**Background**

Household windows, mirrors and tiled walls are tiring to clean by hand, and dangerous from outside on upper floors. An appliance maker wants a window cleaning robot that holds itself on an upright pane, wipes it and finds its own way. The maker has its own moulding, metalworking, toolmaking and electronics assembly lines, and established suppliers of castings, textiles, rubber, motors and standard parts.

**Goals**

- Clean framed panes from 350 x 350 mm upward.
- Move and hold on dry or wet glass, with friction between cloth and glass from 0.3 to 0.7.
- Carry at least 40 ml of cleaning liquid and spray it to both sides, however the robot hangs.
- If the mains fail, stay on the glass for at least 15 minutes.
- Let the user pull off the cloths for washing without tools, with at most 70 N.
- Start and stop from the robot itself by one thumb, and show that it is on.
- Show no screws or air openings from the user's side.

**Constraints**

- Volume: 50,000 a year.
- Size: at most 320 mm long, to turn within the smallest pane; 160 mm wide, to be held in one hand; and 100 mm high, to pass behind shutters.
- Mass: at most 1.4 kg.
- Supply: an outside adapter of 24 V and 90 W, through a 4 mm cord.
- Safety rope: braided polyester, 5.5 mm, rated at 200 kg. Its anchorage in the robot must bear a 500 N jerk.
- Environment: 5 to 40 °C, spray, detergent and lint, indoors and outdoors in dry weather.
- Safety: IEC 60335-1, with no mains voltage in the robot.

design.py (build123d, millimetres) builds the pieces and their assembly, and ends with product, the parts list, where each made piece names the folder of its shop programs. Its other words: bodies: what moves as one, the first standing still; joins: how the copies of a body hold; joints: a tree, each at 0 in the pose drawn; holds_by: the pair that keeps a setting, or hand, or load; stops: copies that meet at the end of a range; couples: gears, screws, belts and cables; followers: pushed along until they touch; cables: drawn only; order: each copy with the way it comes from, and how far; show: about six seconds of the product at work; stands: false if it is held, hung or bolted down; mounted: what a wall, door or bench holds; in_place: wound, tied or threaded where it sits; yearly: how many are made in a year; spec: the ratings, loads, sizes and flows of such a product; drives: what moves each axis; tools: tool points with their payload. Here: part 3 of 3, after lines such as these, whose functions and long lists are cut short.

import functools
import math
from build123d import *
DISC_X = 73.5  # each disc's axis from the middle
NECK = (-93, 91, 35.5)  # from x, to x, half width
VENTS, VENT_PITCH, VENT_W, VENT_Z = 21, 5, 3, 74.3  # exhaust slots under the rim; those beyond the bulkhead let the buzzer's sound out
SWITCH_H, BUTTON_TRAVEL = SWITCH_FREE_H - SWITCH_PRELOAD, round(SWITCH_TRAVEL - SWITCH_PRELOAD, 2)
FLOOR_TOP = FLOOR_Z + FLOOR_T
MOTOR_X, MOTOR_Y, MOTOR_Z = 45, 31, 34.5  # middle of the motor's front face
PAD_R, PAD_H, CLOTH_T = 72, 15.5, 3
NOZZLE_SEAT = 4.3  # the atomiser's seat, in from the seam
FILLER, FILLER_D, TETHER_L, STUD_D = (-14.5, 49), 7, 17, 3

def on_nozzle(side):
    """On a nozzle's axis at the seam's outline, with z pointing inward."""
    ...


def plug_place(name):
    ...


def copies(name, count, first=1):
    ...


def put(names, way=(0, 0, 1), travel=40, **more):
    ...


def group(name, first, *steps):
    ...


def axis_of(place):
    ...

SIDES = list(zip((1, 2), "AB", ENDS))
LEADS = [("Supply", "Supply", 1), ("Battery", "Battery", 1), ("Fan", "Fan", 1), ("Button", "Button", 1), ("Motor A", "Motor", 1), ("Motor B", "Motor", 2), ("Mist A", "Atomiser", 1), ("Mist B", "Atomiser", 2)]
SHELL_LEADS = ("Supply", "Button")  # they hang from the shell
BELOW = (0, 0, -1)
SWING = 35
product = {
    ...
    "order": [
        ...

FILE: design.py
        *[put(f"{name} plug-{k}", axis_of(plug_place(lead_name)), 10) for lead_name, name, k in LEADS if name not in SHELL_LEADS],
        group("key", "Button board-1", put(["Switch-1", "Switch plunger-1"])),
        group("panel", "Panel-1", put("Button-1", BELOW), put("@key", BELOW), put(copies("Button board screw", 2), BELOW)),
        group("shell", "Shell-1", put("Cord relief-1", (-1, 0, 0)), put("Cord clamp-1", BELOW), put(copies("Clamp screw", 2), BELOW), put("Rim-1"), put("@panel"), put(copies("Panel screw", 4), BELOW)),
        *[put(f"{name} plug-1", axis_of(plug_place(name)), 10) for name in SHELL_LEADS],  # the cord gets its plug once it is through relief and shell
        put("@shell", travel=60), put(copies("Shell screw", 6), BELOW), put("Filler plug-1", BELOW),
        put(copies("Disc seal", 2), BELOW), put(copies("Disc", 2), BELOW), put(copies("Disc washer", 2), BELOW), put(copies("Disc screw", 2), BELOW),
        *[step for k, x, _ in SIDES for step in (group(f"cloth {x}", f"Pad cloth-{k}", {"put": [f"Pad elastic-{k}"], "in_place": "threaded"}),
                                                 group(f"pad {x}", f"Pad ring-{k}", put(f"Pad foam-{k}", BELOW), put(f"@cloth {x}", BELOW)), put(f"@pad {x}", BELOW))],
    ],
    "stands": False, "mounted": ["Pad cloth-1"],  # nothing is bolted down: suction holds both pads on the pane
    "show": [
        {"move": {"button": BUTTON_TRAVEL}, "seconds": 0.3}, {"light": True, "seconds": 0.2}, {"move": {"button": 0, "fan": 1440}, "seconds": 0.6},
        {"move": {"fan": 4320, "disc A": SWING, "disc B": 450}, "seconds": 1.2},
        {"move": {"fan": 10080, "disc A": -SWING, "disc B": -450}, "seconds": 2.4},
        {"move": {"fan": 12960, "disc A": 0, "disc B": 0}, "seconds": 1.2},
    ],
    "spec": {
        "size": [291, 142, 85], "grams": 1200, "volts": 24, "watts": 90,
        "loads": [{"on": "Chassis-1", "newtons": 50, "way": [0, 0, -1], "at": [-DISC_X, 0, FLOOR_TOP]},  # 6 kPa inside the seal draw the floor toward its pad
                  *[{"joint": f"disc {x}", "newton_metres": 2.2} for x in "AB"]],
        "flows": [*[{"of": "air", "bar": 0.06, "in": [s * (DISC_X + 18), 0, CLOTH_T], "out": [0, s * (NECK[2] - 1), VENT_Z + 2]} for s in (-1, 1)],
                  *[{"of": "water", "bar": 0, "in": [*FILLER, MOTOR_Z], "out": [round(v, 2) for v in (on_nozzle(s) * Pos(0, 0, NOZZLE_SEAT - 1)).position]} for s in (-1, 1)]],
    },
}
